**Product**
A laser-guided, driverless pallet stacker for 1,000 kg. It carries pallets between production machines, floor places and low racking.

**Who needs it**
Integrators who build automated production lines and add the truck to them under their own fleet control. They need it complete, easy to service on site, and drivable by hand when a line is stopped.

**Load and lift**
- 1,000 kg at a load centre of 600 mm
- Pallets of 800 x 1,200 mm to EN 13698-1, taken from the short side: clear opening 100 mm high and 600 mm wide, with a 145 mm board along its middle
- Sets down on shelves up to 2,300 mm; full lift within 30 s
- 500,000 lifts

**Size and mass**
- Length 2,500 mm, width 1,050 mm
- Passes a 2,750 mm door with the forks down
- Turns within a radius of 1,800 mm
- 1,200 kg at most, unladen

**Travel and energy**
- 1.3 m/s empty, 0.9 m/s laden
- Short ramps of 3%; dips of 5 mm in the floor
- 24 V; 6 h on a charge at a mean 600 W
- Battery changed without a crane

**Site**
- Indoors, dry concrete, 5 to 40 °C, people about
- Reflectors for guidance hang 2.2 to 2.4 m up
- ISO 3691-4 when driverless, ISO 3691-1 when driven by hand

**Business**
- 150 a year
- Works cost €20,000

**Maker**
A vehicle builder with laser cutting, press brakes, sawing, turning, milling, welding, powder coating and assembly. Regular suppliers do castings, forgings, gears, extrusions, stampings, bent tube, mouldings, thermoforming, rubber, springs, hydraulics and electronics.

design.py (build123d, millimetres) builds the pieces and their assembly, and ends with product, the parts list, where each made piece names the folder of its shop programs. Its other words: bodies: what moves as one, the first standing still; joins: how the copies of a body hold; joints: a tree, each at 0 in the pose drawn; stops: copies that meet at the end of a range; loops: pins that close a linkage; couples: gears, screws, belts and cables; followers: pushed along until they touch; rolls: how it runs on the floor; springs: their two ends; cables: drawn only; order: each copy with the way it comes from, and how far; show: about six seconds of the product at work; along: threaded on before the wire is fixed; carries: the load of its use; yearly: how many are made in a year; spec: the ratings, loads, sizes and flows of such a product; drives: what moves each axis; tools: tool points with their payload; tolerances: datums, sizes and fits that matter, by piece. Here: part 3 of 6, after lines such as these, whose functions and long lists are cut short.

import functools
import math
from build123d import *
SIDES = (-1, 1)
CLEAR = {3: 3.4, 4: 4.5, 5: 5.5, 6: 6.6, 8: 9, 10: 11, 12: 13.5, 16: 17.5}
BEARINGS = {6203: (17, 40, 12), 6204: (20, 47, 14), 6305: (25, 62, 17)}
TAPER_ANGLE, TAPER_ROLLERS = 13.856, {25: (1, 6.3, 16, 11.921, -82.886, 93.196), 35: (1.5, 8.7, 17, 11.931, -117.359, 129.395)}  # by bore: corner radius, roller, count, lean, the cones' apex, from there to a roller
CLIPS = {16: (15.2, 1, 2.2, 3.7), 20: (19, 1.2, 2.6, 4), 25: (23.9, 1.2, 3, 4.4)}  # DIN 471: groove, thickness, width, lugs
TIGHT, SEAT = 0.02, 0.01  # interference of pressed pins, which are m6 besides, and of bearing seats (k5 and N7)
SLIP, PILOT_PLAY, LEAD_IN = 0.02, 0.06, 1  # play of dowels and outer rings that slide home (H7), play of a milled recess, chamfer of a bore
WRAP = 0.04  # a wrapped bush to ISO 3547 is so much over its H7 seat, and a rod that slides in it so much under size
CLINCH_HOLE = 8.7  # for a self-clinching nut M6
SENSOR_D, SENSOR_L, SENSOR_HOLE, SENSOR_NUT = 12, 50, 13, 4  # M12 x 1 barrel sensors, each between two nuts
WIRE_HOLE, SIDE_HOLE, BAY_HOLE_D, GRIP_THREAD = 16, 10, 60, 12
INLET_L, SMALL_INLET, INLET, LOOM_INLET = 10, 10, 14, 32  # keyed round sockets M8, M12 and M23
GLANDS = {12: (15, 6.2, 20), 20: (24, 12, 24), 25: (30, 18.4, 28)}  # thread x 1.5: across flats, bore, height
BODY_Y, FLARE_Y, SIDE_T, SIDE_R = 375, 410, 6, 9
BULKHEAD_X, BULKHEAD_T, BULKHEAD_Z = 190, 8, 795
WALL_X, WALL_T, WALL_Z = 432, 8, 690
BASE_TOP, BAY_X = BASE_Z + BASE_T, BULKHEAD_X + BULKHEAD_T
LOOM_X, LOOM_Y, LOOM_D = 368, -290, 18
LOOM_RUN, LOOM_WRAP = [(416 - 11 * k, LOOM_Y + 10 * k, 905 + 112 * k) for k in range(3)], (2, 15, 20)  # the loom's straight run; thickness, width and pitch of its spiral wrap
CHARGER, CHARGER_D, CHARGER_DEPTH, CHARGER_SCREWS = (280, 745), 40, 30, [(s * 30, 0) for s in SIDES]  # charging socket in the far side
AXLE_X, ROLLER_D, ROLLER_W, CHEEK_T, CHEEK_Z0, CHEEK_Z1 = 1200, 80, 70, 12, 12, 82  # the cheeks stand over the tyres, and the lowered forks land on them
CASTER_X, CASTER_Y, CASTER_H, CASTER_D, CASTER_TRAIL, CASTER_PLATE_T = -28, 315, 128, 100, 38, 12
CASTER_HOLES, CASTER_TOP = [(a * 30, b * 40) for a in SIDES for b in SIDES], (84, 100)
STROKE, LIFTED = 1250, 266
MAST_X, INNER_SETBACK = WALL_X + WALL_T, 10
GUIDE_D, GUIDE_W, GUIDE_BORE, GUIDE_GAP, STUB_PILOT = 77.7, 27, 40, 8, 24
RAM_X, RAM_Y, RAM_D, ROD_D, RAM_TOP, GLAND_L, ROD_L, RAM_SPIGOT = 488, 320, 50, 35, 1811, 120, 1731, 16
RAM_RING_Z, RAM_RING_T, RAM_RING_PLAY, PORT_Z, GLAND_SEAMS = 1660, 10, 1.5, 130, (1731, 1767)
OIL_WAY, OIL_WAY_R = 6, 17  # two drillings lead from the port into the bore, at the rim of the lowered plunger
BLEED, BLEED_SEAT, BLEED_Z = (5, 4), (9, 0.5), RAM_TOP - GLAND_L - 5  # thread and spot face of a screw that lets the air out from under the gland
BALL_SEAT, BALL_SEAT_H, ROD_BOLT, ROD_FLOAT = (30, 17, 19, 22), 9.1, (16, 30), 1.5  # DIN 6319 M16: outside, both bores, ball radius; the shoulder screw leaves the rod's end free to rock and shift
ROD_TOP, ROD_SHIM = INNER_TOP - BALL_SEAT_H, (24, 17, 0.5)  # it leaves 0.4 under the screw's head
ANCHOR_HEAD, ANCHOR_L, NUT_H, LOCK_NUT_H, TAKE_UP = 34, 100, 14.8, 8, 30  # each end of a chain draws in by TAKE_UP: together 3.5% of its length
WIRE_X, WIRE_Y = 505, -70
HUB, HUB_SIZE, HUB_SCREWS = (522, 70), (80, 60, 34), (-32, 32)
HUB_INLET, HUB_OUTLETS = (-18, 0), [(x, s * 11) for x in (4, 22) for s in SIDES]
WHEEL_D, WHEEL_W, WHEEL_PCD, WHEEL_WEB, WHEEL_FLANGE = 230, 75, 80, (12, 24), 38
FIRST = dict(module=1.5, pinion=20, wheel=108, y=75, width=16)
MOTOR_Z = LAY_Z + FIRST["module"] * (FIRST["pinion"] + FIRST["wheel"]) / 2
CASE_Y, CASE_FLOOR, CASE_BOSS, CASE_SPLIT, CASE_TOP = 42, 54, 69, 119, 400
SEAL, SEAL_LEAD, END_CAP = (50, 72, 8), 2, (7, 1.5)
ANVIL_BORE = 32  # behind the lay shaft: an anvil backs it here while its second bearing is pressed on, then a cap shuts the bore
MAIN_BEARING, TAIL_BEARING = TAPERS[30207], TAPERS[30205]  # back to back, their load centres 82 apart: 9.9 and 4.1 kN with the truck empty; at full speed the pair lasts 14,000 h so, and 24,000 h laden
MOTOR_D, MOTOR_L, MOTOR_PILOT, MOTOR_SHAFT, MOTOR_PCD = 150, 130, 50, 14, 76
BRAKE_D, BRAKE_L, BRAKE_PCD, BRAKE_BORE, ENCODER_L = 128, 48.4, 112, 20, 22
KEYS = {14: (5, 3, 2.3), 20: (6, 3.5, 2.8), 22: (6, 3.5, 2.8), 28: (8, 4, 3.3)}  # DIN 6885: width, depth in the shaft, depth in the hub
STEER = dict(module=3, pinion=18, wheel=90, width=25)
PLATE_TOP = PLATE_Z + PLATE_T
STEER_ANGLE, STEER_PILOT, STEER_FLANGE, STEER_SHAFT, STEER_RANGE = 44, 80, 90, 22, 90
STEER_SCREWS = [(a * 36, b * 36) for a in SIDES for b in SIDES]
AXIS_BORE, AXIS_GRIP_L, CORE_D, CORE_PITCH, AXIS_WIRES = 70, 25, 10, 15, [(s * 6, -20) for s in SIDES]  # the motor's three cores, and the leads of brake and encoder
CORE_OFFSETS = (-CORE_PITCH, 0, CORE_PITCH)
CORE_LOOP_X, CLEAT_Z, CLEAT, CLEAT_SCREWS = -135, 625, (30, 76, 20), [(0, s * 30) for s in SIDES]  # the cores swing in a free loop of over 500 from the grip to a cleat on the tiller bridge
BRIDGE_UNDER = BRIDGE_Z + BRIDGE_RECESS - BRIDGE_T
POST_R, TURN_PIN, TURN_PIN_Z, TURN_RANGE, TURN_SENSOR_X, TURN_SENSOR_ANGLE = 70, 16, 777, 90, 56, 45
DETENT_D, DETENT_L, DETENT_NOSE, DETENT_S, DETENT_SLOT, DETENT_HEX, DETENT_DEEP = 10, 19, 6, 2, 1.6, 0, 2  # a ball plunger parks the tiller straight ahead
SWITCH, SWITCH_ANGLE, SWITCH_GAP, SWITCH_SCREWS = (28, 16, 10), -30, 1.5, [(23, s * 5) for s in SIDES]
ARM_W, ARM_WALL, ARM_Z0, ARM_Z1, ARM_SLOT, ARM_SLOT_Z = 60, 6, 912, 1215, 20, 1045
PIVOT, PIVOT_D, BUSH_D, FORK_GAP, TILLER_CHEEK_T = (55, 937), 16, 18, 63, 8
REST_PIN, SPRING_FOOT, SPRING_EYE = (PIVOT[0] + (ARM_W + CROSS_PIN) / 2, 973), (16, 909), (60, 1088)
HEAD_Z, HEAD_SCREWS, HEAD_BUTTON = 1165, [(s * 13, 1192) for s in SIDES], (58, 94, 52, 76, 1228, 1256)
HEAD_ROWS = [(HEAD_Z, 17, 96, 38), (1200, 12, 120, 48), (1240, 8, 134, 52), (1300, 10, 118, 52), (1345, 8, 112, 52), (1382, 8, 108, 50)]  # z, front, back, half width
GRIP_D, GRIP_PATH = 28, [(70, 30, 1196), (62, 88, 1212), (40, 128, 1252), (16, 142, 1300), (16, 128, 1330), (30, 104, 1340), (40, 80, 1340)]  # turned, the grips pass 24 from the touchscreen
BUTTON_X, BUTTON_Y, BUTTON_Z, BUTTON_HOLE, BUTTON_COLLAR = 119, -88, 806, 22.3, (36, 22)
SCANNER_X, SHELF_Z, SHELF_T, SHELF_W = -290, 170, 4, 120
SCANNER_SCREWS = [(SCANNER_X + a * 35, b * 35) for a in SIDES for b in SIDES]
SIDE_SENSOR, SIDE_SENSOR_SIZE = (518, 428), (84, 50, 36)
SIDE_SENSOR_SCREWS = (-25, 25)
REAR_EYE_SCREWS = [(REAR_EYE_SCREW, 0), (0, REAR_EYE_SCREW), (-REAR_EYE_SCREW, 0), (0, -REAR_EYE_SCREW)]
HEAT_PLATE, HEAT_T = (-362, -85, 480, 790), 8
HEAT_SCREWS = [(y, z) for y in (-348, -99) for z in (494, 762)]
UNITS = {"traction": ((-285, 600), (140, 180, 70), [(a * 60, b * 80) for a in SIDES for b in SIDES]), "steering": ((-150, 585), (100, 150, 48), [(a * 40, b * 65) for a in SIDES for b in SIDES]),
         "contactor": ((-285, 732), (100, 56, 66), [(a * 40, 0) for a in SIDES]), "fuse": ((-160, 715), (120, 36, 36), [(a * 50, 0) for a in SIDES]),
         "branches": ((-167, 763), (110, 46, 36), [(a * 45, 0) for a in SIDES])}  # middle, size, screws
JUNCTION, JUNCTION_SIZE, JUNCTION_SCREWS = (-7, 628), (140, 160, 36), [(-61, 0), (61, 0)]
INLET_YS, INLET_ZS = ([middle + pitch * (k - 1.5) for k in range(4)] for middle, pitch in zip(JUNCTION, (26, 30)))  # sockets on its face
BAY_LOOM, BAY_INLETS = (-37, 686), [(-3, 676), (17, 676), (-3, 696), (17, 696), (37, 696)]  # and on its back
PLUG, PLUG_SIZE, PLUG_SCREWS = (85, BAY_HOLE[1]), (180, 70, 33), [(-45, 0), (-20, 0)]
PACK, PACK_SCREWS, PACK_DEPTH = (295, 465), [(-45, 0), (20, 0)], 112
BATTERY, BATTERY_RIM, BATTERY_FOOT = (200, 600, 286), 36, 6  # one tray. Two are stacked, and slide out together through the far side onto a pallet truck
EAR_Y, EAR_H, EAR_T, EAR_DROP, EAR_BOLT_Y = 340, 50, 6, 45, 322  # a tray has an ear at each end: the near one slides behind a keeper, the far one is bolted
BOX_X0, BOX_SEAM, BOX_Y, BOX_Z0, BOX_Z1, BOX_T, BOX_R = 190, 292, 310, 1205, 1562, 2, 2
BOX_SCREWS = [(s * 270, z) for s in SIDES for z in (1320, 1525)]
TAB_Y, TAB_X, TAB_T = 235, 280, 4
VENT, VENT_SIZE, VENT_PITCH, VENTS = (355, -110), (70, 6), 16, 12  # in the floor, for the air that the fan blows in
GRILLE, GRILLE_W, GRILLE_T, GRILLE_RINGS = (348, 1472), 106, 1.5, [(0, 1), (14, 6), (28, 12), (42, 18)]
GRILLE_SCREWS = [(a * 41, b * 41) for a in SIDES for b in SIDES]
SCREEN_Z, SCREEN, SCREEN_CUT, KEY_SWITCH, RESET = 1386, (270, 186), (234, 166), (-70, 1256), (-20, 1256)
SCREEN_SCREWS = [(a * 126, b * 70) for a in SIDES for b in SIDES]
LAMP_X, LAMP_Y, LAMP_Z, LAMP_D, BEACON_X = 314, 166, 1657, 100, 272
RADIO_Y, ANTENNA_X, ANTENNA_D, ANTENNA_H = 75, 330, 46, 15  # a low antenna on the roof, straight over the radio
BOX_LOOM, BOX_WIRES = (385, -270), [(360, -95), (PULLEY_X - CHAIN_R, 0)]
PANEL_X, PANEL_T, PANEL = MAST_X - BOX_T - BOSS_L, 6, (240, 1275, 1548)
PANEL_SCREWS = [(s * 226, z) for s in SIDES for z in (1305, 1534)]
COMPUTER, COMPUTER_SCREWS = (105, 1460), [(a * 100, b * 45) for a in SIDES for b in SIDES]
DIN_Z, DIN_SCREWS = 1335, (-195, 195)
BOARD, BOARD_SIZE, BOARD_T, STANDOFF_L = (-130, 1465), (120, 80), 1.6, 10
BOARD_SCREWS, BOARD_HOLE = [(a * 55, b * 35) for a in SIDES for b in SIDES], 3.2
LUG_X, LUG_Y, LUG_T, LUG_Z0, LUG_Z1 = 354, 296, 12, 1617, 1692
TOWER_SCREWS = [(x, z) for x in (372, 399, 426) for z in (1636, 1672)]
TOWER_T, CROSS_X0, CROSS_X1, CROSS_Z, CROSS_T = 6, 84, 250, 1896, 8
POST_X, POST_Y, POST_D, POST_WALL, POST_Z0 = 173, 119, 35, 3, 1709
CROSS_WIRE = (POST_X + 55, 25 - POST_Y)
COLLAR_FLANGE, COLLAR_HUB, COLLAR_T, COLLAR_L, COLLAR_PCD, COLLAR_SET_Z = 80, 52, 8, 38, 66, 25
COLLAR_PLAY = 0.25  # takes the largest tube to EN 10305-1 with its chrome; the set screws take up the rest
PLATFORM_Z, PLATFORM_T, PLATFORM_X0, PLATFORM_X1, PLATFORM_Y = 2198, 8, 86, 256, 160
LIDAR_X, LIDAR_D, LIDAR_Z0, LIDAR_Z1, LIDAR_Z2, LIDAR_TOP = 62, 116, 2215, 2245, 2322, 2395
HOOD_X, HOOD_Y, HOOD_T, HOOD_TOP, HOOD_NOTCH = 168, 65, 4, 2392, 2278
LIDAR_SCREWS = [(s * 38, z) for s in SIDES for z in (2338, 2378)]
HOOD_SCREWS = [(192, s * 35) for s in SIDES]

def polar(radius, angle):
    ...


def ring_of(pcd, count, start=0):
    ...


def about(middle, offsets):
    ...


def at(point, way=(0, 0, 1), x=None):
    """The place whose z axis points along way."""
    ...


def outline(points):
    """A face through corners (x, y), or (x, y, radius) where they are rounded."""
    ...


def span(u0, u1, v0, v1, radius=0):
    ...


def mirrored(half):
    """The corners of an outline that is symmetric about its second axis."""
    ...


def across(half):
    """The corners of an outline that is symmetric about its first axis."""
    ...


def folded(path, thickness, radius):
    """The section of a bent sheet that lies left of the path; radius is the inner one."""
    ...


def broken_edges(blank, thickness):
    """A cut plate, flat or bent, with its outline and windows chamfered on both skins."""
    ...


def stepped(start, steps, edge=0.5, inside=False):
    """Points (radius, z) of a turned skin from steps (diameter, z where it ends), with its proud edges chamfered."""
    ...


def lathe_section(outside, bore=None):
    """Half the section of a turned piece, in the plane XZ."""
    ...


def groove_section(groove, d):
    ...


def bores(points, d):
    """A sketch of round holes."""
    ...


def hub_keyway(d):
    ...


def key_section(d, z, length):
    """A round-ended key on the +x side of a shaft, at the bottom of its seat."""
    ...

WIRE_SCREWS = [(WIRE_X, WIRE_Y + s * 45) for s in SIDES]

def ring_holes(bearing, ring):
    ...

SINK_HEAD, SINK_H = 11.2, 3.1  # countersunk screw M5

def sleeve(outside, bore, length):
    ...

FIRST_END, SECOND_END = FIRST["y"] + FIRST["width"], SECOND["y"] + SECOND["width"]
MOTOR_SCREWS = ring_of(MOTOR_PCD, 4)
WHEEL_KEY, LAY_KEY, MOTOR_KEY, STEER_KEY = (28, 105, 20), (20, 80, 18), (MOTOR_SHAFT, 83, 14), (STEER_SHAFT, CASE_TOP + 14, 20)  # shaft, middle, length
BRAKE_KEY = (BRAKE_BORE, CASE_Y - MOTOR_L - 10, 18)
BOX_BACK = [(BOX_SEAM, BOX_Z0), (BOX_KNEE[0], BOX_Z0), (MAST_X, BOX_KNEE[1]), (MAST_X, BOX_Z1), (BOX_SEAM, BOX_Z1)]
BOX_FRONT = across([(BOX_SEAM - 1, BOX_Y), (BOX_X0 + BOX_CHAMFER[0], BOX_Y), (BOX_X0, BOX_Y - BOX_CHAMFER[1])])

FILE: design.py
def make_heat_plate():
    """Cools the motor controllers."""
    with BuildPart() as plate:
        with BuildSketch():
            add(span(*HEAT_PLATE, 6))
            add(bores(HEAT_SCREWS, CLEAR[8]), mode=Mode.SUBTRACT)
            add(bores([p for middle, _, screws in UNITS.values() for p in about(middle, screws)], 6), mode=Mode.SUBTRACT)
        extrude(amount=HEAT_T)
    return plate.part


def box_back_blank():
    with BuildPart() as back:
        extrude(Plane.XZ * folded(BOX_BACK, BOX_T, BOX_R), BOX_Y - BOX_T, both=True)
        extrude(Plane.YZ.offset(MAST_X) * bores(BOX_SCREWS, CLEAR[8] + 1), -BOX_T, mode=Mode.SUBTRACT)
        extrude(Plane.XY.offset(BOX_Z0) * bores([BOX_LOOM], 25.5), BOX_T, mode=Mode.SUBTRACT)
        with BuildSketch(Plane.XY.offset(BOX_Z0)):
            with Locations(VENT):
                with GridLocations(0, VENT_PITCH, 1, VENTS):
                    SlotOverall(*VENT_SIZE)
        extrude(amount=BOX_T, mode=Mode.SUBTRACT)
        extrude(Plane.XY.offset(BOX_Z1) * bores(BOX_WIRES, 20.5), -BOX_T, mode=Mode.SUBTRACT)
        extrude(Plane.XY.offset(BOX_Z1) * bores([*[(LAMP_X, s * LAMP_Y) for s in SIDES], (ANTENNA_X, RADIO_Y)], CLEAR[10]), -BOX_T, mode=Mode.SUBTRACT)
    return back.part


def make_box_back():
    return broken_edges(box_back_blank(), BOX_T)


def box_side_blank():
    with BuildPart() as side:
        with BuildSketch():
            add(outline([BOX_BACK[0], *[(*p, BOX_R + BOX_T) for p in BOX_BACK[1:-1]], BOX_BACK[-1]]))
            add(bores([GRILLE], 92), mode=Mode.SUBTRACT)
            add(bores(about(GRILLE, GRILLE_SCREWS), CLEAR[4]), mode=Mode.SUBTRACT)
        extrude(amount=BOX_T)
    return side.part


@functools.cache
def make_box_side():
    return broken_edges(box_side_blank(), BOX_T)


def box_front_blank():
    with BuildPart() as front:
        extrude(Plane.XY.offset(BOX_Z0 + BOX_T) * folded(BOX_FRONT, BOX_T, 8), BOX_Z1 - BOX_Z0 - 2 * BOX_T)
        with BuildSketch(Plane.YZ.offset(BOX_X0)):
            with Locations((0, SCREEN_Z)):
                RectangleRounded(*SCREEN_CUT, 2)
            add(bores([KEY_SWITCH, RESET], BUTTON_HOLE))
            add(bores(about((0, SCREEN_Z), SCREEN_SCREWS), CLEAR[4]))
        extrude(amount=BOX_T, mode=Mode.SUBTRACT)
    return front.part


def make_box_front():
    return broken_edges(box_front_blank(), BOX_T)


def box_end(beacon):
    with BuildPart() as end:
        with BuildSketch():
            add(outline([BOX_FRONT[0], *[(*p, 8 + BOX_T) for p in BOX_FRONT[1:-1]], BOX_FRONT[-1]]))
            add(bores([(TAB_X, s * TAB_Y) for s in SIDES], CLEAR[4] + 0.5), mode=Mode.SUBTRACT)
            if beacon:
                add(bores([(BEACON_X, 0)], CLEAR[10]), mode=Mode.SUBTRACT)
        extrude(amount=BOX_T)
    return end.part


def make_box_top():
    return broken_edges(box_end(True), BOX_T)


def make_box_bottom():
    return broken_edges(box_end(False), BOX_T)


@functools.cache
def make_box_tab():
    with BuildPart() as tab:
        with BuildSketch():
            add(span(-10, 40, -25, 25, 5))
            Circle(2, mode=Mode.SUBTRACT)
        extrude(amount=TAB_T)
    return tab.part

@functools.cache
def make_grille():
    with BuildPart() as grille:
        with BuildSketch():
            RectangleRounded(GRILLE_W, GRILLE_W, 3)
            add(bores([p for radius, count in GRILLE_RINGS for p in ring_of(2 * radius, count)], 7), mode=Mode.SUBTRACT)
            add(bores(GRILLE_SCREWS, CLEAR[4]), mode=Mode.SUBTRACT)
        extrude(amount=GRILLE_T)
    return grille.part


def make_mounting_panel():
    half, low, high = PANEL
    with BuildPart() as panel:
        with BuildSketch():
            add(span(-half, half, low, high, 5))
            add(bores(PANEL_SCREWS, CLEAR[6] + 1), mode=Mode.SUBTRACT)
            add(bores(about(COMPUTER, COMPUTER_SCREWS) + [(y, DIN_Z) for y in DIN_SCREWS], 4), mode=Mode.SUBTRACT)
            add(bores(about(BOARD, BOARD_SCREWS), 3), mode=Mode.SUBTRACT)
        extrude(amount=PANEL_T)
    return panel.part


def make_interface_board():
    with BuildPart() as board:
        with BuildSketch():
            Rectangle(*BOARD_SIZE)
            add(bores(BOARD_SCREWS, BOARD_HOLE), mode=Mode.SUBTRACT)
        extrude(amount=BOARD_T)
    return board.part


def tower_arm_blank():
    with BuildPart() as arm:
        with BuildSketch():
            add(outline([(LUG_X, LUG_Z0, 4), (MAST_X + 2, LUG_Z0, 4), (MAST_X + 2, LUG_Z1 + 6, 4), (422, LUG_Z1 + 6, 10), (CROSS_X1, CROSS_Z), (152, CROSS_Z), (152, CROSS_Z - 8), (LUG_X, LUG_Z1 - 4, 10)]))
            add(bores(TOWER_SCREWS, CLEAR[8]), mode=Mode.SUBTRACT)
        extrude(amount=TOWER_T)
    return arm.part


@functools.cache
def make_tower_arm():
    return broken_edges(tower_arm_blank(), TOWER_T)


def collar_screws():
    return [p for s in SIDES for p in about((POST_X, s * POST_Y), ring_of(COLLAR_PCD, 4, 45))]


def cross_plate_blank():
    half = LUG_Y + LUG_T + TOWER_T
    with BuildPart() as plate:
        with BuildSketch():
            add(outline(across([(CROSS_X0, half, 15), (CROSS_X1, half)])))
            add(bores([(POST_X, s * POST_Y) for s in SIDES], POST_D + 2), mode=Mode.SUBTRACT)
            add(bores(collar_screws(), 5), mode=Mode.SUBTRACT)
            add(bores([CROSS_WIRE], WIRE_HOLE), mode=Mode.SUBTRACT)
        extrude(amount=CROSS_T)
    return plate.part


def make_cross_plate():
    return broken_edges(cross_plate_blank(), CROSS_T)


COLLAR_SKIN = stepped(0, [(COLLAR_FLANGE, COLLAR_T), (COLLAR_HUB, COLLAR_L)], 1)
COLLAR_BORE = stepped(0, [(POST_D + COLLAR_PLAY, COLLAR_L)], inside=True)
COLLAR_SET_ANGLES = (0, 90)


@functools.cache
def make_post_collar():
    with BuildPart() as collar:
        revolve(lathe_section(COLLAR_SKIN, COLLAR_BORE), Axis.Z)
        with PolarLocations(COLLAR_PCD / 2, 4, 45):
            Hole(CLEAR[5] / 2, 2 * COLLAR_T)
        with Locations(*[at((*polar(COLLAR_HUB / 2 - 6, a), COLLAR_SET_Z), (*polar(1, a), 0)) for a in COLLAR_SET_ANGLES]):
            Cylinder(4, 16, mode=Mode.SUBTRACT)
    return collar.part


@functools.cache
def make_lidar_post():
    return sleeve(POST_D, POST_D - 2 * POST_WALL, PLATFORM_Z - POST_Z0)


def lidar_platform_blank():
    nose = LIDAR_D / 2
    with BuildPart() as platform:
        with BuildSketch():
            add(outline(across([(LIDAR_X - nose, nose, nose), (PLATFORM_X0, nose, 10), (PLATFORM_X0, PLATFORM_Y, 12), (PLATFORM_X1, PLATFORM_Y, 12)])))
            add(bores(collar_screws() + HOOD_SCREWS, 5), mode=Mode.SUBTRACT)
        extrude(amount=PLATFORM_T)
    return platform.part


def make_lidar_platform():
    return broken_edges(lidar_platform_blank(), PLATFORM_T)


def make_lidar_bracket():
    floor = PLATFORM_Z + PLATFORM_T
    low = floor + 4 * HOOD_T
    with BuildPart() as bracket:
        extrude(Plane.XY.offset(low) * folded(across([(PLATFORM_X0, -HOOD_Y), (HOOD_X, -HOOD_Y)]), HOOD_T, HOOD_T), HOOD_TOP - low)
        extrude(Plane.XZ * outline([(PLATFORM_X0, HOOD_NOTCH - 24), (PLATFORM_X0 + 23, HOOD_NOTCH, 3), (PLATFORM_X0, HOOD_NOTCH + 24)]), HOOD_Y, both=True, mode=Mode.SUBTRACT)
        extrude(Plane.XZ * folded([(HOOD_X - HOOD_T, low), (HOOD_X - HOOD_T, floor), (HOOD_X + 38, floor)], HOOD_T, HOOD_T), HOOD_Y - 4 * HOOD_T, both=True)
        extrude(Plane.YZ.offset(HOOD_X) * bores(LIDAR_SCREWS, CLEAR[5]), -HOOD_T, mode=Mode.SUBTRACT)
        extrude(Plane.XY.offset(floor) * bores(HOOD_SCREWS, CLEAR[5]), HOOD_T, mode=Mode.SUBTRACT)
    return bracket.part


# ---------------------------------------------------------------- standard parts

UP = (Align.CENTER, Align.CENTER, Align.MIN)
DOWN = (Align.CENTER, Align.CENTER, Align.MAX)
CAP_HEADS = {3: (5.5, 2.5), 4: (7, 3), 5: (8.5, 4), 6: (10, 5), 8: (13, 6), 10: (16, 8), 12: (18, 10)}  # head, key
BUTTON_HEADS = {4: (7.6, 2.2, 2.5), 6: (10.5, 3.3, 4), 8: (14, 4.4, 5)}  # head, height, key
HEXAGONS = {6: (10, 4, 5.2), 8: (13, 5.3, 6.8), 10: (16, 6.4, 8.4), 12: (18, 7.5, 10.8), 16: (24, 10, NUT_H)}  # across flats, bolt's head, nut


def hexagon(across_flats, z=0):
    return Plane.XY.offset(z) * outline(ring_of(across_flats / math.cos(math.pi / 6), 6))


def block(x0, x1, y0, y1, z0, z1, radius=0):
    return Solid.extrude(Plane.XY.offset(z0) * span(x0, x1, y0, y1, radius), (0, 0, z1 - z0))


def turned(outside, bore=None):
    with BuildPart() as part:
        revolve(lathe_section(outside, bore), Axis.Z)
    return part.part


def shank(d, length):
    return [(d / 2 - 0.5, -length), (d / 2, 0.5 - length), (d / 2, 0)]


@functools.cache
def cap_screw(d, length):
    head, key = CAP_HEADS[d]
    with BuildPart() as screw:
        revolve(lathe_section([*shank(d, length), (head / 2, 0), (head / 2, 0.9 * d), (0.45 * head, d)]), Axis.Z)
        extrude(hexagon(key, d), -0.55 * d, mode=Mode.SUBTRACT)
    return screw.part


@functools.cache
def button_screw(d, length):
    head, height, key = BUTTON_HEADS[d]
    with BuildPart() as screw:
        revolve(lathe_section([*shank(d, length), (head / 2, 0), (head / 2, 0.2 * height), (0.4 * head, 0.75 * height), (0.62 * key, height)]), Axis.Z)
        extrude(hexagon(key, height), -0.6 * height, mode=Mode.SUBTRACT)
    return screw.part


@functools.cache
def countersunk_screw(d, length):
    with BuildPart() as screw:
        revolve(lathe_section([*shank(d, length)[:2], (d / 2, -SINK_H), (SINK_HEAD / 2, 0)]), Axis.Z)
        extrude(hexagon(3), -2.3, mode=Mode.SUBTRACT)
    return screw.part


@functools.cache
def hex_bolt(d, length):
    with BuildPart() as bolt:
        revolve(lathe_section(shank(d, length)), Axis.Z)
        extrude(hexagon(HEXAGONS[d][0]), HEXAGONS[d][1])
    return bolt.part


@functools.cache
def set_screw(d, length):
    with BuildPart() as screw:
        revolve(lathe_section([(0.38 * d, -length), (d / 2, 0.12 * d - length), (d / 2, 0)]), Axis.Z)
        extrude(hexagon(d / 2), -d / 2, mode=Mode.SUBTRACT)
    return screw.part


@functools.cache
def nut(d, across_flats=None, height=None):
    with BuildPart() as part:
        extrude(hexagon(across_flats or HEXAGONS[d][0]), height or HEXAGONS[d][2])
        Hole(d / 2)
    return part.part


@functools.cache
def dowel(d, length, edge=0.6):
    return turned(stepped(0, [(d, length)], edge))


@functools.cache
def oil_plug():
    with BuildPart() as plug:
        revolve(lathe_section([*shank(12, 8), (8.5, 0), (8.5, 4)]), Axis.Z)
        extrude(hexagon(6, 4), -6, mode=Mode.SUBTRACT)
    return plug.part


@functools.cache
def circlip(d):
    groove, thickness, width, lug = CLIPS[d]
    r, gap = groove / 2, 0.09 * d
    with BuildPart() as clip:
        with BuildSketch():
            with Locations((-0.2 * width, 0)):
                Circle(r + 0.8 * width)
            add(span(0, r + lug, -gap - lug, gap + lug))
            Circle(r + lug, mode=Mode.INTERSECT)
            Circle(r, mode=Mode.SUBTRACT)
            add(span(0, d, -gap, gap), mode=Mode.SUBTRACT)
            add(bores([polar(r + lug / 2, s * math.degrees((gap + lug / 2) / (r + lug / 2))) for s in SIDES], 0.45 * lug), mode=Mode.SUBTRACT)
        extrude(amount=thickness)
    return clip.part


def parallel_key(d, z, length):
    with BuildPart() as key:
        extrude(key_section(d, z, length), KEYS[d][1] + KEYS[d][2] - 0.3)
    return key.part


@functools.cache
def bearing_ring(size, outer):
    bore, outside, width = BEARINGS[size]
    split = round(bore + 0.32 * (outside - bore), 1)
    low, high = (split + 0.4, outside) if outer else (bore, split)
    return turned(stepped(0, [(high, width)], 0.3), stepped(0, [(low, width)], 0.3, inside=True))


def taper_cup(bearing):
    """Outer ring of a taper roller bearing; its back lies on z = 0."""
    (bore, outside, _, _, width), slope = bearing, math.tan(math.radians(TAPER_ANGLE))
    corner, _, _, _, apex, _ = TAPER_ROLLERS[bore]
    with BuildPart() as ring:
        Cylinder(outside / 2, width, align=UP)
        fillet(ring.edges().filter_by(GeomType.CIRCLE).sort_by(Axis.Z)[0], corner)
        Cone(0.04 - apex * slope, 0.04 + (width - apex) * slope, width, align=UP, mode=Mode.SUBTRACT)
    return ring.part


def taper_cone(bearing):
    """Its inner ring, with rollers and cage."""
    bore, outside, whole, width, _ = bearing
    corner, roller, count, lean, apex, reach = TAPER_ROLLERS[bore]
    half, long = math.radians(TAPER_ANGLE - lean), 0.68 * width  # the roller's own taper
    low, high = whole - 0.87 * width, whole - 0.19 * width  # the raceway lies between two ribs
    r_low, r_high = ((z - apex) * math.tan(math.radians(lean) - half) + 0.05 for z in (low, high))
    cage, flare = (bore + outside) / 4 + 0.2 * roller, 0.41 * width * math.tan(math.radians(lean))
    with BuildPart() as ring:
        with Locations((0, 0, (low + high) / 2)):
            Cone(cage - flare, cage + flare, 0.82 * width)
            Cone(cage - flare - 0.12 * roller, cage + flare - 0.12 * roller, 0.82 * width, mode=Mode.SUBTRACT)
        with Locations(*[Rot(0, 0, 360 * k / count) * Pos(0, 0, apex) * Rot(0, lean, 0) * Pos(0, 0, reach) for k in range(count)]):
            Cone((reach - long / 2) * math.tan(half), (reach + long / 2) * math.tan(half), long)
        with BuildSketch(Plane.XZ):
            Polygon((bore / 2, whole - width), (r_low + 0.12 * roller, whole - width), (r_low + 0.12 * roller, low), (r_low, low), (r_high, high), (r_high + 0.35 * roller, high), (r_high + 0.35 * roller, whole), (bore / 2, whole), align=None)
        revolve(axis=Axis.Z)
        fillet(ring.edges().filter_by(GeomType.CIRCLE).group_by(Axis.Z)[-1].sort_by(SortBy.RADIUS)[0], corner)
    return ring.part


def make_shaft_seal():
    """Its air side, with the dust lip, lies on z = 0."""
    r, h, w = SEAL[0] / 2, (SEAL[1] - SEAL[0]) / 2, SEAL[2]
    ring = [(0.93, 0), (1, 0.1), (1, 0.9), (0.93, 1), (0.76, 1), (0.72, 0.95), (0.72, 0.28)]
    lip = [(0.3, 0.28), (0.25, 0.42), (0.3, 0.56), (0.3, 0.76), (0.36, 0.8), (0.36, 0.88), (0.3, 0.95), (0.23, 0.95), (0, 0.72), (0.205, 0.28), (0.22, 0)]
    with BuildPart() as seal:
        with BuildSketch(Plane.XZ):
            add(outline([*[(r + a * h, b * w) for a, b in ring], *[(r + a * w, b * w) for a, b in lip]]))
            add(outline([(r + a * w, b * w) for a, b in [(0.25, 0.02), (0.25, 0.2), (0, 0.1), (0, 0.04)]]))
            with Locations((r + 0.34 * w, 0.66 * w)):
                Circle(0.07 * w)  # garter spring
        revolve(axis=Axis.Z)
    return seal.part


def sealing_cap(bore):
    """Its closed face lies on z = 0."""
    (high, wall), r = END_CAP, bore / 2
    return turned([(r - 0.5, -high), (r, 0.5 - high), (r, 0)], [(r - 2 * wall, -high), (r - 2 * wall, -wall), (0, -wall), (0, 0)])


def make_end_cap():
    return sealing_cap(TAIL_BEARING[1])


def make_lay_end_cap():
    return sealing_cap(ANVIL_BORE)


BALL_CENTRE, SEAT_FOOT = -15, 2.9  # of the spherical washer, and of the seat over it


@functools.cache
def make_spherical_washer():
    outside, bore, _, radius = BALL_SEAT
    with BuildPart() as washer:
        add(sleeve(outside, bore, BALL_SEAT_H))
        with Locations((0, 0, BALL_CENTRE)):
            Sphere(radius, mode=Mode.INTERSECT)
    return washer.part


@functools.cache
def make_conical_seat():
    outside, _, bore, radius = BALL_SEAT
    apex, slope = BALL_CENTRE + radius / math.cos(math.radians(30)), math.tan(math.radians(30))
    return turned([(outside / 2, SEAT_FOOT), (outside / 2, BALL_SEAT_H)], [((apex - SEAT_FOOT) / slope, SEAT_FOOT), (bore / 2, apex - bore / 2 * slope), (bore / 2, BALL_SEAT_H)])


@functools.cache
def make_plunger_bolt():
    """Shoulder screw; its shoulder stands on z = 0."""
    d, length = ROD_BOLT
    with BuildPart() as screw:
        revolve(lathe_section([*shank(12, 18), (d / 2, 0), (d / 2, length), (12, length), (12, length + 9), (11, length + 10)]), Axis.Z)
        extrude(hexagon(8, length + 10), -6.6, mode=Mode.SUBTRACT)
    return screw.part


def slewing_ring(unit, which, tapped=False):
    """One ring of a bolted crossed roller bearing; its holes are tapped, or counterbored from above."""
    low, high = (unit["split"] + 0.4, unit["outside"]) if which == "outer" else (unit["bore"], unit["split"])
    d, (sink, depth) = unit["screw"], unit["sink"]
    with BuildPart() as ring:
        add(turned(stepped(0, [(high, unit["width"])]), stepped(0, [(low, unit["width"])], inside=True)))
        with Locations(*[(x, y, unit["width"]) for x, y in ring_holes(unit, which)]):
            if tapped:
                Hole(d / 2)
            else:
                CounterBoreHole(CLEAR[d] / 2, sink / 2, depth)
    return ring.part


@functools.cache
def clinch_nut():
    return turned([(CLINCH_HOLE / 2, -0.9), (CLINCH_HOLE / 2, 0), (5.5, 0), (5.5, 4)], [(3, -0.9), (3, 4)])


@functools.cache
def cable_gland(d):
    across_flats, bore, height = GLANDS[d]
    with BuildPart() as gland:
        add(turned([(d / 2, -10), (d / 2, 0), (d / 2 + 1, 0), (d / 2 + 1, height, 3.5)]))
        extrude(hexagon(across_flats), 5)
        extrude(hexagon(across_flats, 10), height - 16)
        Hole(bore / 2)
    return gland.part


def cable_bush(hole, wall=SIDE_T):
    """Pushed into a hole in plate; its rim lies on z = 0."""
    return turned([(hole / 2 + 0.35, -wall), (hole / 2 + 0.35, 0), (hole / 2 + 2.5, 0), (hole / 2 + 2.5, 2, 1)], [(hole / 2 - 2, -wall), (hole / 2 - 2, 2)])


def barrel_sensor():
    """Its face lies at the origin and looks toward -z."""
    return turned(stepped(0, [(SENSOR_D, SENSOR_L - 8), (10, SENSOR_L)]))


@functools.cache
def weld_stud(d, length):
    return turned([(d / 2 + 0.5, 0), (d / 2 + 0.5, 1), (d / 2 - 0.4, 1), (d / 2 - 0.4, 2), (d / 2, 2), (d / 2, length - 0.75), (d / 2 - 0.75, length)])


def wrapped_bush(d, outside, length):
    return sleeve(outside + WRAP, d + SLIP, length)


def make_detent_body():
    r = DETENT_NOSE / 2
    lip = 0.12 * r
    mouth = math.sqrt(r * r - max(0, r - DETENT_S - lip) ** 2) + 0.02
    with BuildPart() as body:
        with Locations((0, 0, -DETENT_L / 2)):
            Cylinder(DETENT_D / 2, DETENT_L)
        chamfer(body.edges().filter_by(GeomType.CIRCLE), 0.08 * DETENT_D)
        with Locations((0, 0, -lip / 2)):
            Cylinder(mouth, lip, mode=Mode.SUBTRACT)  # rolled in, keeps the ball
        with Locations((0, 0, -lip - 0.3 * DETENT_L)):
            Cylinder(r + 0.05, 0.6 * DETENT_L, mode=Mode.SUBTRACT)  # room for the spring
        if DETENT_SLOT:
            with Locations((0, 0, DETENT_DEEP / 2 - DETENT_L)):
                Box(2 * DETENT_D, DETENT_SLOT, DETENT_DEEP, mode=Mode.SUBTRACT)
        else:
            with BuildSketch(Plane.XY.offset(-DETENT_L)):
                RegularPolygon(DETENT_HEX / 2, 6, major_radius=False)
            extrude(amount=DETENT_DEEP, mode=Mode.SUBTRACT)
    return body.part


def make_detent_ball():
    with BuildPart() as ball:
        with Locations((0, 0, DETENT_S - DETENT_NOSE / 2)):
            Sphere(DETENT_NOSE / 2)
    return ball.part


def make_axis_grip():
    """Holds the drive's cables in the steering gear's bore, so that steering doesn't wring their terminals."""
    with BuildPart() as grip:
        add(turned(stepped(0, [(AXIS_BORE + 5, AXIS_GRIP_L)], 3)))
        for d, points in ((CORE_D, [(x, 0) for x in CORE_OFFSETS]), (4, AXIS_WIRES)):
            extrude(bores(points, d), AXIS_GRIP_L, mode=Mode.SUBTRACT)
    return grip.part


def make_cable_cleat():
    with BuildPart() as cleat:
        with BuildSketch():
            RectangleRounded(*CLEAT[:2], 4)
            add(bores(CLEAT_SCREWS, CLEAR[6]), mode=Mode.SUBTRACT)
        extrude(amount=CLEAT[2])
        extrude(Plane.YZ * bores([(v, CLEAT[2] / 2) for v in CORE_OFFSETS], CORE_D), CLEAT[0], both=True, mode=Mode.SUBTRACT)
    return cleat.part


# ---------------------------------------------------------------- bought units: wheels and drives

@functools.cache
def make_caster_top():
    with BuildPart() as top:
        with BuildSketch():
            RectangleRounded(*CASTER_TOP, 8)
        extrude(amount=-4)
        add(turned([(8, -21), (8, -18.2), (6, -18.2), (6, -9), (30, -9), (26, -4)]))  # ball race and king pin
        with Locations(*CASTER_HOLES):
            Hole(CLEAR[8] / 2)
    return top.part


@functools.cache
def make_caster_fork():
    axle = CASTER_D / 2 - CASTER_H
    with BuildPart() as fork:
        extrude(Plane.YZ * folded(mirrored([(27, axle - 20), (27, -14)]), 4, 3), 70, both=True)
        extrude(Plane.XZ * outline([(40, -14), (-62, -14, 4), (-62, axle - 17, 12), (-18, axle - 17, 20), (40, -42, 8)]), 30, both=True, mode=Mode.INTERSECT)
        add(turned([(34, -14), (31, -9.2)]))
        Hole(6.1, 20)
        with Locations(at((-CASTER_TRAIL, 0, axle), (0, 1, 0))):
            add(turned(stepped(-31, [(18, -27), (12, 27), (18, 31)])))  # axle bolt
    return fork.part


@functools.cache
def make_caster_wheel():
    return turned([(12, -22.8), (12, -17), (38, -17), (38, -20), (CASTER_D / 2, -20, 5), (CASTER_D / 2, 20, 5), (38, 20), (38, 17), (12, 17), (12, 22.8)], [(6.1, -22.8), (6.1, 22.8)])


@functools.cache
def make_load_roller():
    _, seat, width = BEARINGS[6204]
    return turned([(ROLLER_D / 2, 0, 4), (ROLLER_D / 2, ROLLER_W, 4)], stepped(0, [(seat - SEAT, width), (41, ROLLER_W - width), (seat - SEAT, ROLLER_W)], inside=True))


def make_drive_wheel():
    r, half, (near, far) = WHEEL_D / 2, WHEEL_W / 2, WHEEL_WEB
    with BuildPart() as wheel:
        add(turned([(82, -half), (r, -half, 8), (r, half, 8), (82, half)], [(80, -half + 1), (76, near), (22.5, near), (22.5, far), (76, far), (80, half - 1)]))
        with PolarLocations(WHEEL_PCD / 2, 5):
            Hole(CLEAR[10] / 2, 60)
    return wheel.part


@functools.cache
def make_guide_hub():
    """Inner part of a combined roller, with the pad of its side roller."""
    with BuildPart() as hub:
        add(turned([(27, 0), (27, GUIDE_W - 1), (12, GUIDE_W - 1), (10, GUIDE_W + 0.5)]))
        Cylinder(GUIDE_BORE / 2, GUIDE_W - 3.5, align=UP, mode=Mode.SUBTRACT)
    return hub.part


@functools.cache
def make_guide_ring():
    return turned([(GUIDE_D / 2, 0.5, 3), (GUIDE_D / 2, GUIDE_W - 1, 3)], [(27.1, 0.5), (27.1, GUIDE_W - 1)])


MOTOR_TAIL = CASE_Y - MOTOR_L
BRAKE_TAIL = MOTOR_TAIL - BRAKE_L
BRAKE_SCREWS = ring_of(BRAKE_PCD, 3, 90)
ENCODER_SCREWS = [(s * 34, 0) for s in SIDES]
TERMINAL_Z = MOTOR_Z + MOTOR_D / 2 + 10


def make_motor_stator():
    r = MOTOR_D / 2
    with BuildPart() as stator:
        ribs = [step for k in range(6) for step in ((MOTOR_D - 8, MOTOR_TAIL + 26 + 15 * k), (MOTOR_D, MOTOR_TAIL + 35 + 15 * k))]
        add(turned(stepped(MOTOR_TAIL, [(MOTOR_D, MOTOR_TAIL + 20), *ribs, (MOTOR_D - 10, CASE_Y), (MOTOR_PILOT - 0.04, CASE_Y + 4)], 0.8),
                   stepped(MOTOR_TAIL, [(20.1, MOTOR_TAIL + 20), (81, CASE_Y - 22), (20.1, CASE_Y + 4)], 0.3, inside=True)))
        add(block(-24, 24, MOTOR_Z - TERMINAL_Z, 8 - r, -14, 16, 3))  # terminal block
        with Locations(*[(x, y, CASE_Y) for x, y in MOTOR_SCREWS]):
            Cylinder(4, 17, align=DOWN, mode=Mode.SUBTRACT)
        with Locations(*[(x, y, MOTOR_TAIL) for x, y in BRAKE_SCREWS]):
            Cylinder(3, 15, align=UP, mode=Mode.SUBTRACT)
    return stator.part


def make_motor_rotor():
    end = FIRST_END + 0.5
    with BuildPart() as rotor:
        add(turned(stepped(BRAKE_TAIL - ENCODER_L - 9, [(12 - TIGHT, BRAKE_TAIL + 6), (BRAKE_BORE - TIGHT, MOTOR_TAIL + 20.2), (80, CASE_Y - 22.2), (20, FIRST["y"] - 1), (MOTOR_SHAFT - TIGHT, end)], 0.3)))
        for key in (MOTOR_KEY, BRAKE_KEY):
            extrude(key_section(*key), 5, mode=Mode.SUBTRACT)
        with Locations((0, 0, end)):
            Cylinder(2.5, 13, align=DOWN, mode=Mode.SUBTRACT)
    return rotor.part


def make_brake_body():
    """Coil, armature plate and spacer sleeves."""
    with BuildPart() as body:
        add(turned(stepped(BRAKE_TAIL, [(BRAKE_D, MOTOR_TAIL - 17), (BRAKE_D - 2, MOTOR_TAIL - 9.2)], 1), [(17.5, BRAKE_TAIL), (17.5, MOTOR_TAIL - 9.2)]))
        with Locations(*[(x, y, MOTOR_TAIL) for x, y in BRAKE_SCREWS]):
            Cylinder(5, 10, align=DOWN)
            Hole(3.2, BRAKE_L)
        with Locations(*[(x, y, BRAKE_TAIL) for x, y in ENCODER_SCREWS]):
            Cylinder(2, 10, align=UP, mode=Mode.SUBTRACT)
    return body.part


def make_brake_disc():
    with BuildPart() as disc:
        add(turned([(17, MOTOR_TAIL - 20), (17, MOTOR_TAIL - 9.1), (49, MOTOR_TAIL - 9.1), (49, MOTOR_TAIL - 0.1)], [(BRAKE_BORE / 2, MOTOR_TAIL - 20), (BRAKE_BORE / 2, MOTOR_TAIL - 0.1)]))
        extrude(Plane.XY.offset(MOTOR_TAIL) * hub_keyway(BRAKE_BORE), -20, mode=Mode.SUBTRACT)
    return disc.part


def make_encoder_body():
    with BuildPart() as body:
        add(turned(stepped(BRAKE_TAIL - ENCODER_L, [(56, BRAKE_TAIL)], 1.5)))
        add(block(-40, 40, -8, 8, BRAKE_TAIL - 3, BRAKE_TAIL, 6))
        with Locations((0, 0, BRAKE_TAIL)):
            Hole(12.2)
            with Locations(*ENCODER_SCREWS):
                Hole(CLEAR[4] / 2, 3)
    return body.part


def encoder_hub(outside, bore, length, screw):
    """A hollow shaft with a hole for a set screw in its side."""
    with BuildPart() as hub:
        add(sleeve(outside, bore, length))
        extrude(Plane.YZ * bores([(0, 4)], screw), outside, mode=Mode.SUBTRACT)
    return hub.part


def make_steering_motor():
    """Servo motor with its absolute encoder on a planetary gearbox."""
    with BuildPart() as unit:
        add(turned(stepped(PLATE_TOP - 4, [(STEER_PILOT, PLATE_TOP + 88)], 1)))
        add(block(-STEER_FLANGE / 2, STEER_FLANGE / 2, -STEER_FLANGE / 2, STEER_FLANGE / 2, PLATE_TOP, PLATE_TOP + 12, 6))
        add(block(-30, 30, -30, 30, PLATE_TOP + 88, PLATE_TOP + 200, 7))
        add(turned(stepped(PLATE_TOP + 200, [(56, PLATE_TOP + 228)], 2)))
        with Locations((0, 0, PLATE_TOP + 12)):
            with Locations(*STEER_SCREWS):
                Hole(CLEAR[6] / 2, 12)
        with Locations((0, 0, PLATE_TOP - 4)):
            Cylinder(15.05, 44, align=UP, mode=Mode.SUBTRACT)
    return unit.part


def make_steering_output():
    end = CASE_TOP + 1.5
    with BuildPart() as shaft:
        add(turned(stepped(end, [(STEER_SHAFT - TIGHT, CASE_TOP + STEER["width"] + 2), (30, PLATE_TOP + 39.8)], 0.3)))
        extrude(key_section(*STEER_KEY), 5, mode=Mode.SUBTRACT)
        with Locations((0, 0, end)):
            Cylinder(3, 16, align=UP, mode=Mode.SUBTRACT)
    return shaft.part


RAM_FLOOR = ROD_TOP - LIFTED - ROD_L
RAM_GLAND = RAM_TOP - GLAND_L


@functools.cache
def make_cylinder_barrel():
    with BuildPart() as barrel:
        add(turned(stepped(BASE_TOP - 10, [(RAM_SPIGOT, BASE_TOP), (RAM_D, RAM_GLAND), (RAM_D + 3, RAM_TOP)], 0.6),
                   [(0, BASE_TOP - 10), (0, RAM_FLOOR), (20.2, RAM_FLOOR), (20.2, RAM_GLAND), (ROD_D / 2 + 0.05, RAM_GLAND), (ROD_D / 2 + 0.05, RAM_TOP)]))
        for z in GLAND_SEAMS:
            revolve(groove_section((RAM_D + 1, z, 2), RAM_D + 3), Axis.Z, mode=Mode.SUBTRACT)
        with Locations((0, 0, BASE_TOP - 10)):
            Cylinder(4, 20, align=UP, mode=Mode.SUBTRACT)
        with Locations(at((-RAM_D / 2, 0, PORT_Z), (1, 0, 0))):  # G1/4 port
            Cylinder(10, 2, align=UP, mode=Mode.SUBTRACT)
            Cylinder(6.6, 15, align=UP, mode=Mode.SUBTRACT)
            Cylinder(OIL_WAY / 2, RAM_D / 2 + OIL_WAY_R, align=UP, mode=Mode.SUBTRACT)
        with Locations((OIL_WAY_R, 0, RAM_FLOOR)):
            Hole(OIL_WAY / 2, RAM_FLOOR - PORT_Z + OIL_WAY)
        with Locations(at((RAM_D / 2, 0, BLEED_Z), (1, 0, 0))):
            CounterBoreHole(BLEED[0] / 2, BLEED_SEAT[0] / 2, BLEED_SEAT[1], (RAM_D - ROD_D) / 2)
    return barrel.part


@functools.cache
def make_bleed_screw():
    with BuildPart() as screw:
        revolve(lathe_section(shank(*BLEED)), Axis.Z)
        extrude(hexagon(7), 4)
    return screw.part


@functools.cache
def make_cylinder_plunger():
    collar = RAM_GLAND - STROKE + LIFTED
    with BuildPart() as plunger:
        add(turned(stepped(ROD_TOP - ROD_L, [(ROD_D, collar - 20), (40, collar), (ROD_D, ROD_TOP)])))
        with Locations((0, 0, ROD_TOP)):
            Hole(6, 26)
    return plunger.part


HOSE_X, HOSE_END = WALL_X - 13, PORT_Z + 34  # hoses and elbows stand behind the batteries' way out


@functools.cache
def make_hose_elbow():
    """G1/4 elbow with a hose-burst valve; it points into the port along -z."""
    reach = RAM_X - RAM_D / 2 + 2 - HOSE_X
    with BuildPart() as elbow:
        add(turned(stepped(-11, [(13.2, 0), (18, reach + 9)])))
        with Locations(at((0, 0, reach), (1, 0, 0))):
            Cylinder(7.5, HOSE_END - PORT_Z, align=UP)
    return elbow.part


PACK_X, PACK_TOP = BULKHEAD_X - 66, PACK[1] + 225


def make_power_pack():
    """Manifold with its valves, the pump motor above it and the tank below."""
    y, z = PACK
    with BuildPart() as pack:
        add(block(BULKHEAD_X - PACK_DEPTH, BULKHEAD_X, y - 63, y + 60, z - 40, z + 40, 3))
        add(block(15, BULKHEAD_X - 8, y - 63, y + 60, z - 300, z - 40, 25))
        with Locations((PACK_X, y - 3, 0)):
            add(turned(stepped(z + 40, [(100, z + 55), (114, PACK_TOP - 30), (104, PACK_TOP)], 2)))
        with Locations((42, y, z - 40)):
            Cylinder(18, 22, align=UP)  # filler cap
        with Locations(at((BULKHEAD_X - PACK_DEPTH, y - 12, z + 16), (-1, 0, 0))):
            Cylinder(18, 55, align=UP)  # coil of the lowering valve
        extrude(Plane.YZ.offset(BULKHEAD_X) * bores(about(PACK, PACK_SCREWS), CLEAR[8]), -PACK_DEPTH, mode=Mode.SUBTRACT)
    return pack.part


@functools.cache
def make_chain_anchor():
    with BuildPart() as anchor:
        add(turned(shank(16, ANCHOR_L)))
        add(block(-9, 9, -13, 13, 0, ANCHOR_HEAD, 2))
    return anchor.part


def make_draw_wire_encoder():
    with BuildPart() as unit:
        add(block(-32, 32, -54, 54, 0, 5, 5))
        add(block(-32, 32, -34, 34, 5, 66, 8))
        Cylinder(6, 76, align=UP)
        with Locations(*[(0, y - WIRE_Y, 5) for _, y in WIRE_SCREWS]):
            Hole(CLEAR[6] / 2, 5)
    return unit.part


def make_wire_eye():
    return turned([*shank(6, 12), (5, 0), (5, 8), (2, 16)])


# ---------------------------------------------------------------- bought units: tiller

SPRING_LENGTH = math.dist(SPRING_FOOT, SPRING_EYE)
SPRING_WAY = ((SPRING_EYE[0] - SPRING_FOOT[0]) / SPRING_LENGTH, 0, (SPRING_EYE[1] - SPRING_FOOT[1]) / SPRING_LENGTH)


def gas_spring_half(z, body):
    with BuildPart() as half:
        add(body)
        extrude(Plane.XZ * span(-6.5, 6.5, z - 6.5 - 10 * bool(z), z + 6.5 + 10 * (not z), 6), 3, both=True)
        extrude(Plane.XZ * bores([(0, z)], 8.1), 3, both=True, mode=Mode.SUBTRACT)
    return half.part


def make_gas_spring_rod():
    return gas_spring_half(0, turned(stepped(12, [(5.8, 17), (6, 100)], 0.3)))


def make_gas_spring_tube():
    top = SPRING_LENGTH - 14
    return gas_spring_half(SPRING_LENGTH, turned([(7.5, 80, 1.5), (7.5, top, 2.5)], [(3.05, 80), (3.05, top - 6), (0, top - 6), (0, top)]))


def head_loft(rows):
    return Solid.make_loft([(Plane.XY.offset(z) * span(x0, x1, -half, half, 16)).outer_wire() for z, x0, x1, half in rows])


def make_tiller_head():
    with BuildPart() as head:
        add(head_loft(HEAD_ROWS))
        for s in SIDES:
            path = Edge.make_spline([Vector(x, s * y, z) for x, y, z in GRIP_PATH])
            add(Solid.sweep(Face(Wire.make_circle(GRIP_D / 2, Plane(path @ 0, z_dir=path % 0))), Wire([path])))
            add(Solid.make_loft([(Plane.XZ.offset(-s * y) * span(x0, x1, z0, z1, 12)).outer_wire() for y, x0, x1, z0, z1 in ((34, 36, 116, 1176, 1258), (70, 42, 108, 1186, 1242), (104, 38, 78, 1204, 1244))]))  # wing
        add(block(PIVOT[0] - ARM_W / 2 - 0.2, PIVOT[0] + ARM_W / 2 + 0.2, -ARM_W / 2 - 0.2, ARM_W / 2 + 0.2, HEAD_Z, ARM_Z1, 5), mode=Mode.SUBTRACT)
        with Locations(*[at((PIVOT[0] - ARM_W / 2 - 26, y, z), (-1, 0, 0)) for y, z in HEAD_SCREWS]):
            CounterBoreHole(CLEAR[6] / 2, 6, 20, 27)
        for s in SIDES:
            add(throttle_body(s), mode=Mode.SUBTRACT)
            add(button_body(s), mode=Mode.SUBTRACT)
    return head.part


def throttle_body(side):
    face = outline([(10, 1262, 8), (48, 1268, 8), (72, 1335, 15), (62, 1368, 15), (10, 1368, 18), (0, 1330, 20)])
    return Solid.extrude(Plane.XZ.offset(-side * 50) * face, (0, side * 31, 0))


@functools.cache
def make_tiller_throttle():
    return throttle_body(1)


def button_body(side):
    x0, x1, y0, y1, z0, z1 = HEAD_BUTTON
    return Solid.extrude(Plane.XZ.offset(-side * y0) * span(x0, x1, z0, z1, 8), (0, side * (y1 - y0), 0))


@functools.cache
def make_tiller_button():
    """Lifts and lowers the forks."""
    return button_body(1)


def make_belly_switch():
    z, x0, x1, half = HEAD_ROWS[-1]
    with BuildPart() as switch:
        extrude(Plane.XZ * outline([(x0 - 5, z), (x1 + 2, z), (x1 - 4, z + 48, 38), (x0 - 5, z + 50, 40)]), half, both=True)
        fillet([e for f in switch.faces().filter_by(Plane.XZ) for e in f.edges() if e.center().Z > z + 1], 10)
    return switch.part


def make_fold_switch():
    """Its face lies on x = 0, and its side on z = 0."""
    long, wide, thick = SWITCH
    with BuildPart() as switch:
        with BuildSketch():
            add(span(0, long, -wide / 2, wide / 2, 1))
            add(bores(SWITCH_SCREWS, 3), mode=Mode.SUBTRACT)
        extrude(amount=-thick)
    return switch.part

def make_turn_sensor_body():
    top = BRIDGE_UNDER
    with BuildPart() as body:
        add(turned(stepped(top - 22, [(84, top)], 1)))
        add(block(-TURN_SENSOR_X - 7, TURN_SENSOR_X + 7, -10, 10, top - 4, top, 6))
        with Locations((0, 0, top)):
            Hole(27.2)
            with Locations(*[(s * TURN_SENSOR_X, 0) for s in SIDES]):
                Hole(CLEAR[4] / 2)
    return body.part


# ---------------------------------------------------------------- bought units: electrics

def flanged_unit(size, screws, hole, flange=6):
    """A housing on a flange with screw holes; it stands on z = 0."""
    wide, high, deep = size
    with BuildPart() as unit:
        extrude(span(-wide / 2, wide / 2, -high / 2, high / 2, 4), deep)
        chamfer(unit.edges().group_by(Axis.Z)[-1], 2)
        for u, v in screws:
            reach = 1.3 * hole + 2
            add(block(*sorted((u - math.copysign(reach, u), math.copysign(wide, u))), *(sorted((v - math.copysign(reach, v), math.copysign(high, v))) if v else (-high, high)), flange, deep), mode=Mode.SUBTRACT)
        with Locations(*screws):
            Hole(CLEAR[hole] / 2)
    return unit.part


def power_unit(name):
    _, size, screws = UNITS[name]
    return flanged_unit(size, screws, 6)


def with_inlets(housing, *kinds):
    """The housing with its sockets; each kind is a diameter and its places."""
    with BuildPart() as unit:
        add(housing)
        for d, places in kinds:
            with Locations(*places):
                Cylinder(d / 2, INLET_L, align=UP)
    return unit.part


def make_junction_box():
    local = lambda y, z, depth, way: at((JUNCTION[0] - y, z - JUNCTION[1], depth), (0, 0, way))
    return with_inlets(flanged_unit(JUNCTION_SIZE, JUNCTION_SCREWS, 6), (INLET, [local(y, z, JUNCTION_SIZE[2], 1) for y in INLET_YS for z in INLET_ZS]),
                       (SMALL_INLET, [local(y, z, 0, -1) for y, z in BAY_INLETS]), (LOOM_INLET, [local(*BAY_LOOM, 0, -1)]))


def make_sensor_hub():
    local = lambda x, y: (y, x, HUB_SIZE[2])
    return with_inlets(flanged_unit(HUB_SIZE, [(y, 0) for y in HUB_SCREWS], 6), (INLET, [local(*HUB_INLET)]), (SMALL_INLET, [local(*p) for p in HUB_OUTLETS]))


def make_charging_socket():
    """Its flange stands on z = 0, with a sprung lid over the mouth."""
    with BuildPart() as socket:
        with BuildSketch():
            RectangleRounded(76, 50, 8)
            add(bores(CHARGER_SCREWS, CLEAR[6]), mode=Mode.SUBTRACT)
        extrude(amount=4)
        add(turned(stepped(-CHARGER_DEPTH, [(CHARGER_D, 14), (CHARGER_D + 4, 20)], 1)))
    return socket.part


def make_loom_wrap():
    thick, wide, pitch = LOOM_WRAP
    r = LOOM_D / 2 - 0.2  # it grips the loom
    with BuildPart() as wrap:
        sweep(Plane.XZ * span(r, r + thick, -wide / 2, wide / 2), Wire([Edge.make_helix(pitch, math.dist(LOOM_RUN[0], LOOM_RUN[-1]) - 2 * pitch, r)]), is_frenet=True)
    return wrap.part


BATTERY_X, POLE_XS, POLE_Y, POLE_R, POLE_H = BAY_X + EAR_T, (256, 352), 245, 14, 22  # plus, then minus


@functools.cache
def make_battery():
    """Six sealed cells with capped poles in a steel tray. The next tray's foot nests in its rim; its ears lie on the bulkhead; outside the truck, a spreader bar hooks into its ends."""
    long, wide, high = BATTERY
    cells, ear = high - BATTERY_RIM, high - EAR_DROP
    with BuildPart() as battery:
        add(block(BATTERY_X, BATTERY_X + long, -wide / 2, wide / 2, BATTERY_FOOT, high, 6))
        add(block(BATTERY_X + 5, BATTERY_X + long - 5, 5 - wide / 2, wide / 2 - 5, 0, BATTERY_FOOT, 3))
        extrude(Plane.XZ * bores([(BATTERY_X + long / 2, high - 20)], 20), wide, both=True, mode=Mode.SUBTRACT)
        add(block(BATTERY_X + 4, BATTERY_X + long - 4, 4 - wide / 2, wide / 2 - 4, cells, high, 2), mode=Mode.SUBTRACT)
        with BuildSketch(Plane.YZ.offset(BAY_X)):
            for s in SIDES:
                add(span(*sorted((s * (EAR_Y - 100), s * EAR_Y)), ear - EAR_H / 2, ear + EAR_H / 2, 4))
            add(bores([(s * EAR_BOLT_Y, ear) for s in SIDES], 10), mode=Mode.SUBTRACT)
        extrude(amount=EAR_T)
        with Locations((BATTERY_X + long / 2, 0, cells)):
            with GridLocations(0, wide / 6 - 2, 1, 6):
                Box(long - 16, wide / 6 - 6, 4, align=UP)
        for x in POLE_XS:
            add(block(x - 14, x + 14, wide / 2 - 4, wide / 2, cells, high), mode=Mode.SUBTRACT)  # way out for its lead
            with Locations((x, POLE_Y, cells)):
                Cylinder(POLE_R, POLE_H, align=UP)
    return battery.part


def make_battery_plug():
    with BuildPart() as plug:
        with BuildSketch():
            RectangleRounded(*PLUG_SIZE[:2], 3)
        extrude(amount=PLUG_SIZE[2])
        with Locations(*PLUG_SCREWS):
            Hole(CLEAR[6] / 2)
    return plug.part


def panel_body(collar, height, depth):
    """A unit for a panel hole of 22.3: collar in front, threaded neck and contacts behind."""
    return turned(stepped(-depth, [(20, -14), (22, 0), (collar, height)]))


def make_stop_head():
    return turned([(12, 0), (14, 14), (24, 20, 2), (24, 34, 6), (8, 38)])


def make_key_switch():
    with BuildPart() as switch:
        add(panel_body(29, 11, 45))
        add(block(-1.2, 1.2, -11, 11, 11, 28))
    return switch.part


def make_reset_button():
    with BuildPart() as button:
        add(panel_body(29, 8, 45))
        add(turned([(11, 8), (11, 11, 1.5)]))
    return button.part


def make_scanner_body():
    top = SHELF_Z - SHELF_T
    with BuildPart() as body:
        add(block(-50, 50, -50, 50, top - 76, top, 12))
        with Locations(*[(x - SCANNER_X, y, top) for x, y in SCANNER_SCREWS]):
            Cylinder(2.5, 12, align=DOWN, mode=Mode.SUBTRACT)
    return body.part


def make_scanner_window():
    top = SHELF_Z - SHELF_T - 76
    return turned([(46, top - 58, 3), (46, top - 52), (36, top - 4), (40, top)])


@functools.cache
def make_side_sensor():
    with BuildPart() as sensor:
        with BuildSketch():
            RectangleRounded(*SIDE_SENSOR_SIZE[:2], 10)
        extrude(amount=SIDE_SENSOR_SIZE[2])
        fillet(sensor.edges().group_by(Axis.Z)[-1], 4)
        extrude(bores([(u, 0) for u in SIDE_SENSOR_SCREWS], 4), 8, mode=Mode.SUBTRACT)
    return sensor.part


@functools.cache
def make_side_sensor_window():
    return turned([(20, 0), (14, 41, 3)])


def make_rear_sensor():
    with BuildPart() as sensor:
        extrude(span(-28, 36, -24, 24, 4), 26)
        with Locations(*REAR_EYE_SCREWS):
            Cylinder(2.5, 10, align=UP, mode=Mode.SUBTRACT)
    return sensor.part


def make_lidar_housing():
    r, back = LIDAR_D / 2, HOOD_X - HOOD_T
    with BuildPart() as housing:
        extrude(Plane.XY.offset(LIDAR_Z2) * outline(across([(LIDAR_X - r, r, r), (back, r, 6)])), LIDAR_TOP - LIDAR_Z2)
        fillet(housing.edges().group_by(Axis.Z)[-1], 5)
        with Locations(*[at((back, y, z), (-1, 0, 0)) for y, z in LIDAR_SCREWS]):
            Cylinder(2.5, 12, align=UP, mode=Mode.SUBTRACT)
    return housing.part


def make_lidar_window():
    return turned([(42, LIDAR_Z1), (39, LIDAR_Z1 + 12), (47, LIDAR_Z2 - 14), (54, LIDAR_Z2 - 10), (54, LIDAR_Z2)])


def make_lidar_cap():
    return turned([(LIDAR_D / 2 - 2, LIDAR_Z0, 3), (LIDAR_D / 2 - 2, LIDAR_Z0 + 18, 3), (44, LIDAR_Z1)])


LIDAR_PLUGS, LIDAR_PLUG_L = [(150, -14), (134, 14)], 62


@functools.cache
def make_lidar_plug():
    return turned(stepped(0, [(18, 16), (15, LIDAR_PLUG_L)], 1))


@functools.cache
def make_lamp_body():
    rise = LAMP_Z - BOX_Z1
    with BuildPart() as body:
        add(turned(stepped(-16, [(10, 0), (22, 6), (14, rise - 30)])))
        with Locations(at((16, 0, rise), (-1, 0, 0))):
            add(turned([(30, 0), (LAMP_D / 2 - 2, 16, 10), (LAMP_D / 2 - 2, 40)]))
    return body.part


@functools.cache
def make_lamp_lens():
    return turned([(LAMP_D / 2, 0), (LAMP_D / 2 - 3, 48, 12), (12, 56)])


def make_beacon_base():
    return turned([*shank(10, 16), (33, 0), (33, 16, 1), (28, 16), (28, 10)])


def make_beacon_lens():
    return turned([(28, 10), (28, 16), (31, 16), (29, 80, 20)])


def make_antenna():
    return turned([*shank(10, 16), (ANTENNA_D / 2, 0), (ANTENNA_D / 2, ANTENNA_H, 8)])


def make_touchscreen():
    wide, high = SCREEN
    with BuildPart() as screen:
        extrude(span(-wide / 2, wide / 2, -high / 2, high / 2, 6), 8)
        chamfer(screen.edges().group_by(Axis.Z)[-1], 2)
        add(block(1 - SCREEN_CUT[0] / 2, SCREEN_CUT[0] / 2 - 1, 1 - SCREEN_CUT[1] / 2, SCREEN_CUT[1] / 2 - 1, -40, 0, 2))
        add(block(24 - wide / 2, wide / 2 - 24, 24 - high / 2, high / 2 - 24, 5, 8), mode=Mode.SUBTRACT)
        extrude(bores(SCREEN_SCREWS, 4), 6, mode=Mode.SUBTRACT)
    return screen.part


def make_screen_glass():
    return block(25 - SCREEN[0] / 2, SCREEN[0] / 2 - 25, 25 - SCREEN[1] / 2, SCREEN[1] / 2 - 25, 5, 6.5)


def make_speaker():
    with BuildPart() as speaker:
        extrude(span(-49, 49, -49, 49, 6), 10)
        add(turned([(44, 10), (24, 26), (24, 40)]))
        Cone(43, 14, 16, align=UP, mode=Mode.SUBTRACT)
        with Locations(*GRILLE_SCREWS):
            Hole(2)
    return speaker.part


def make_fan():
    with BuildPart() as fan:
        extrude(span(-46, 46, -46, 46, 5), 25)
        Hole(44)
        Cylinder(17, 25, align=UP)
        with Locations((0, 0, 20)):
            with PolarLocations(30, 4):
                Box(30, 5, 5, align=UP)
        with Locations(*GRILLE_SCREWS):
            Hole(2)
    return fan.part


COMPUTER_INLETS, COMPUTER_INLET_DEPTH, SWITCH_INLETS = (135, 170), 25, (-14, 14)  # supply and Ethernet under the computer, as y; two ports on the network switch's front
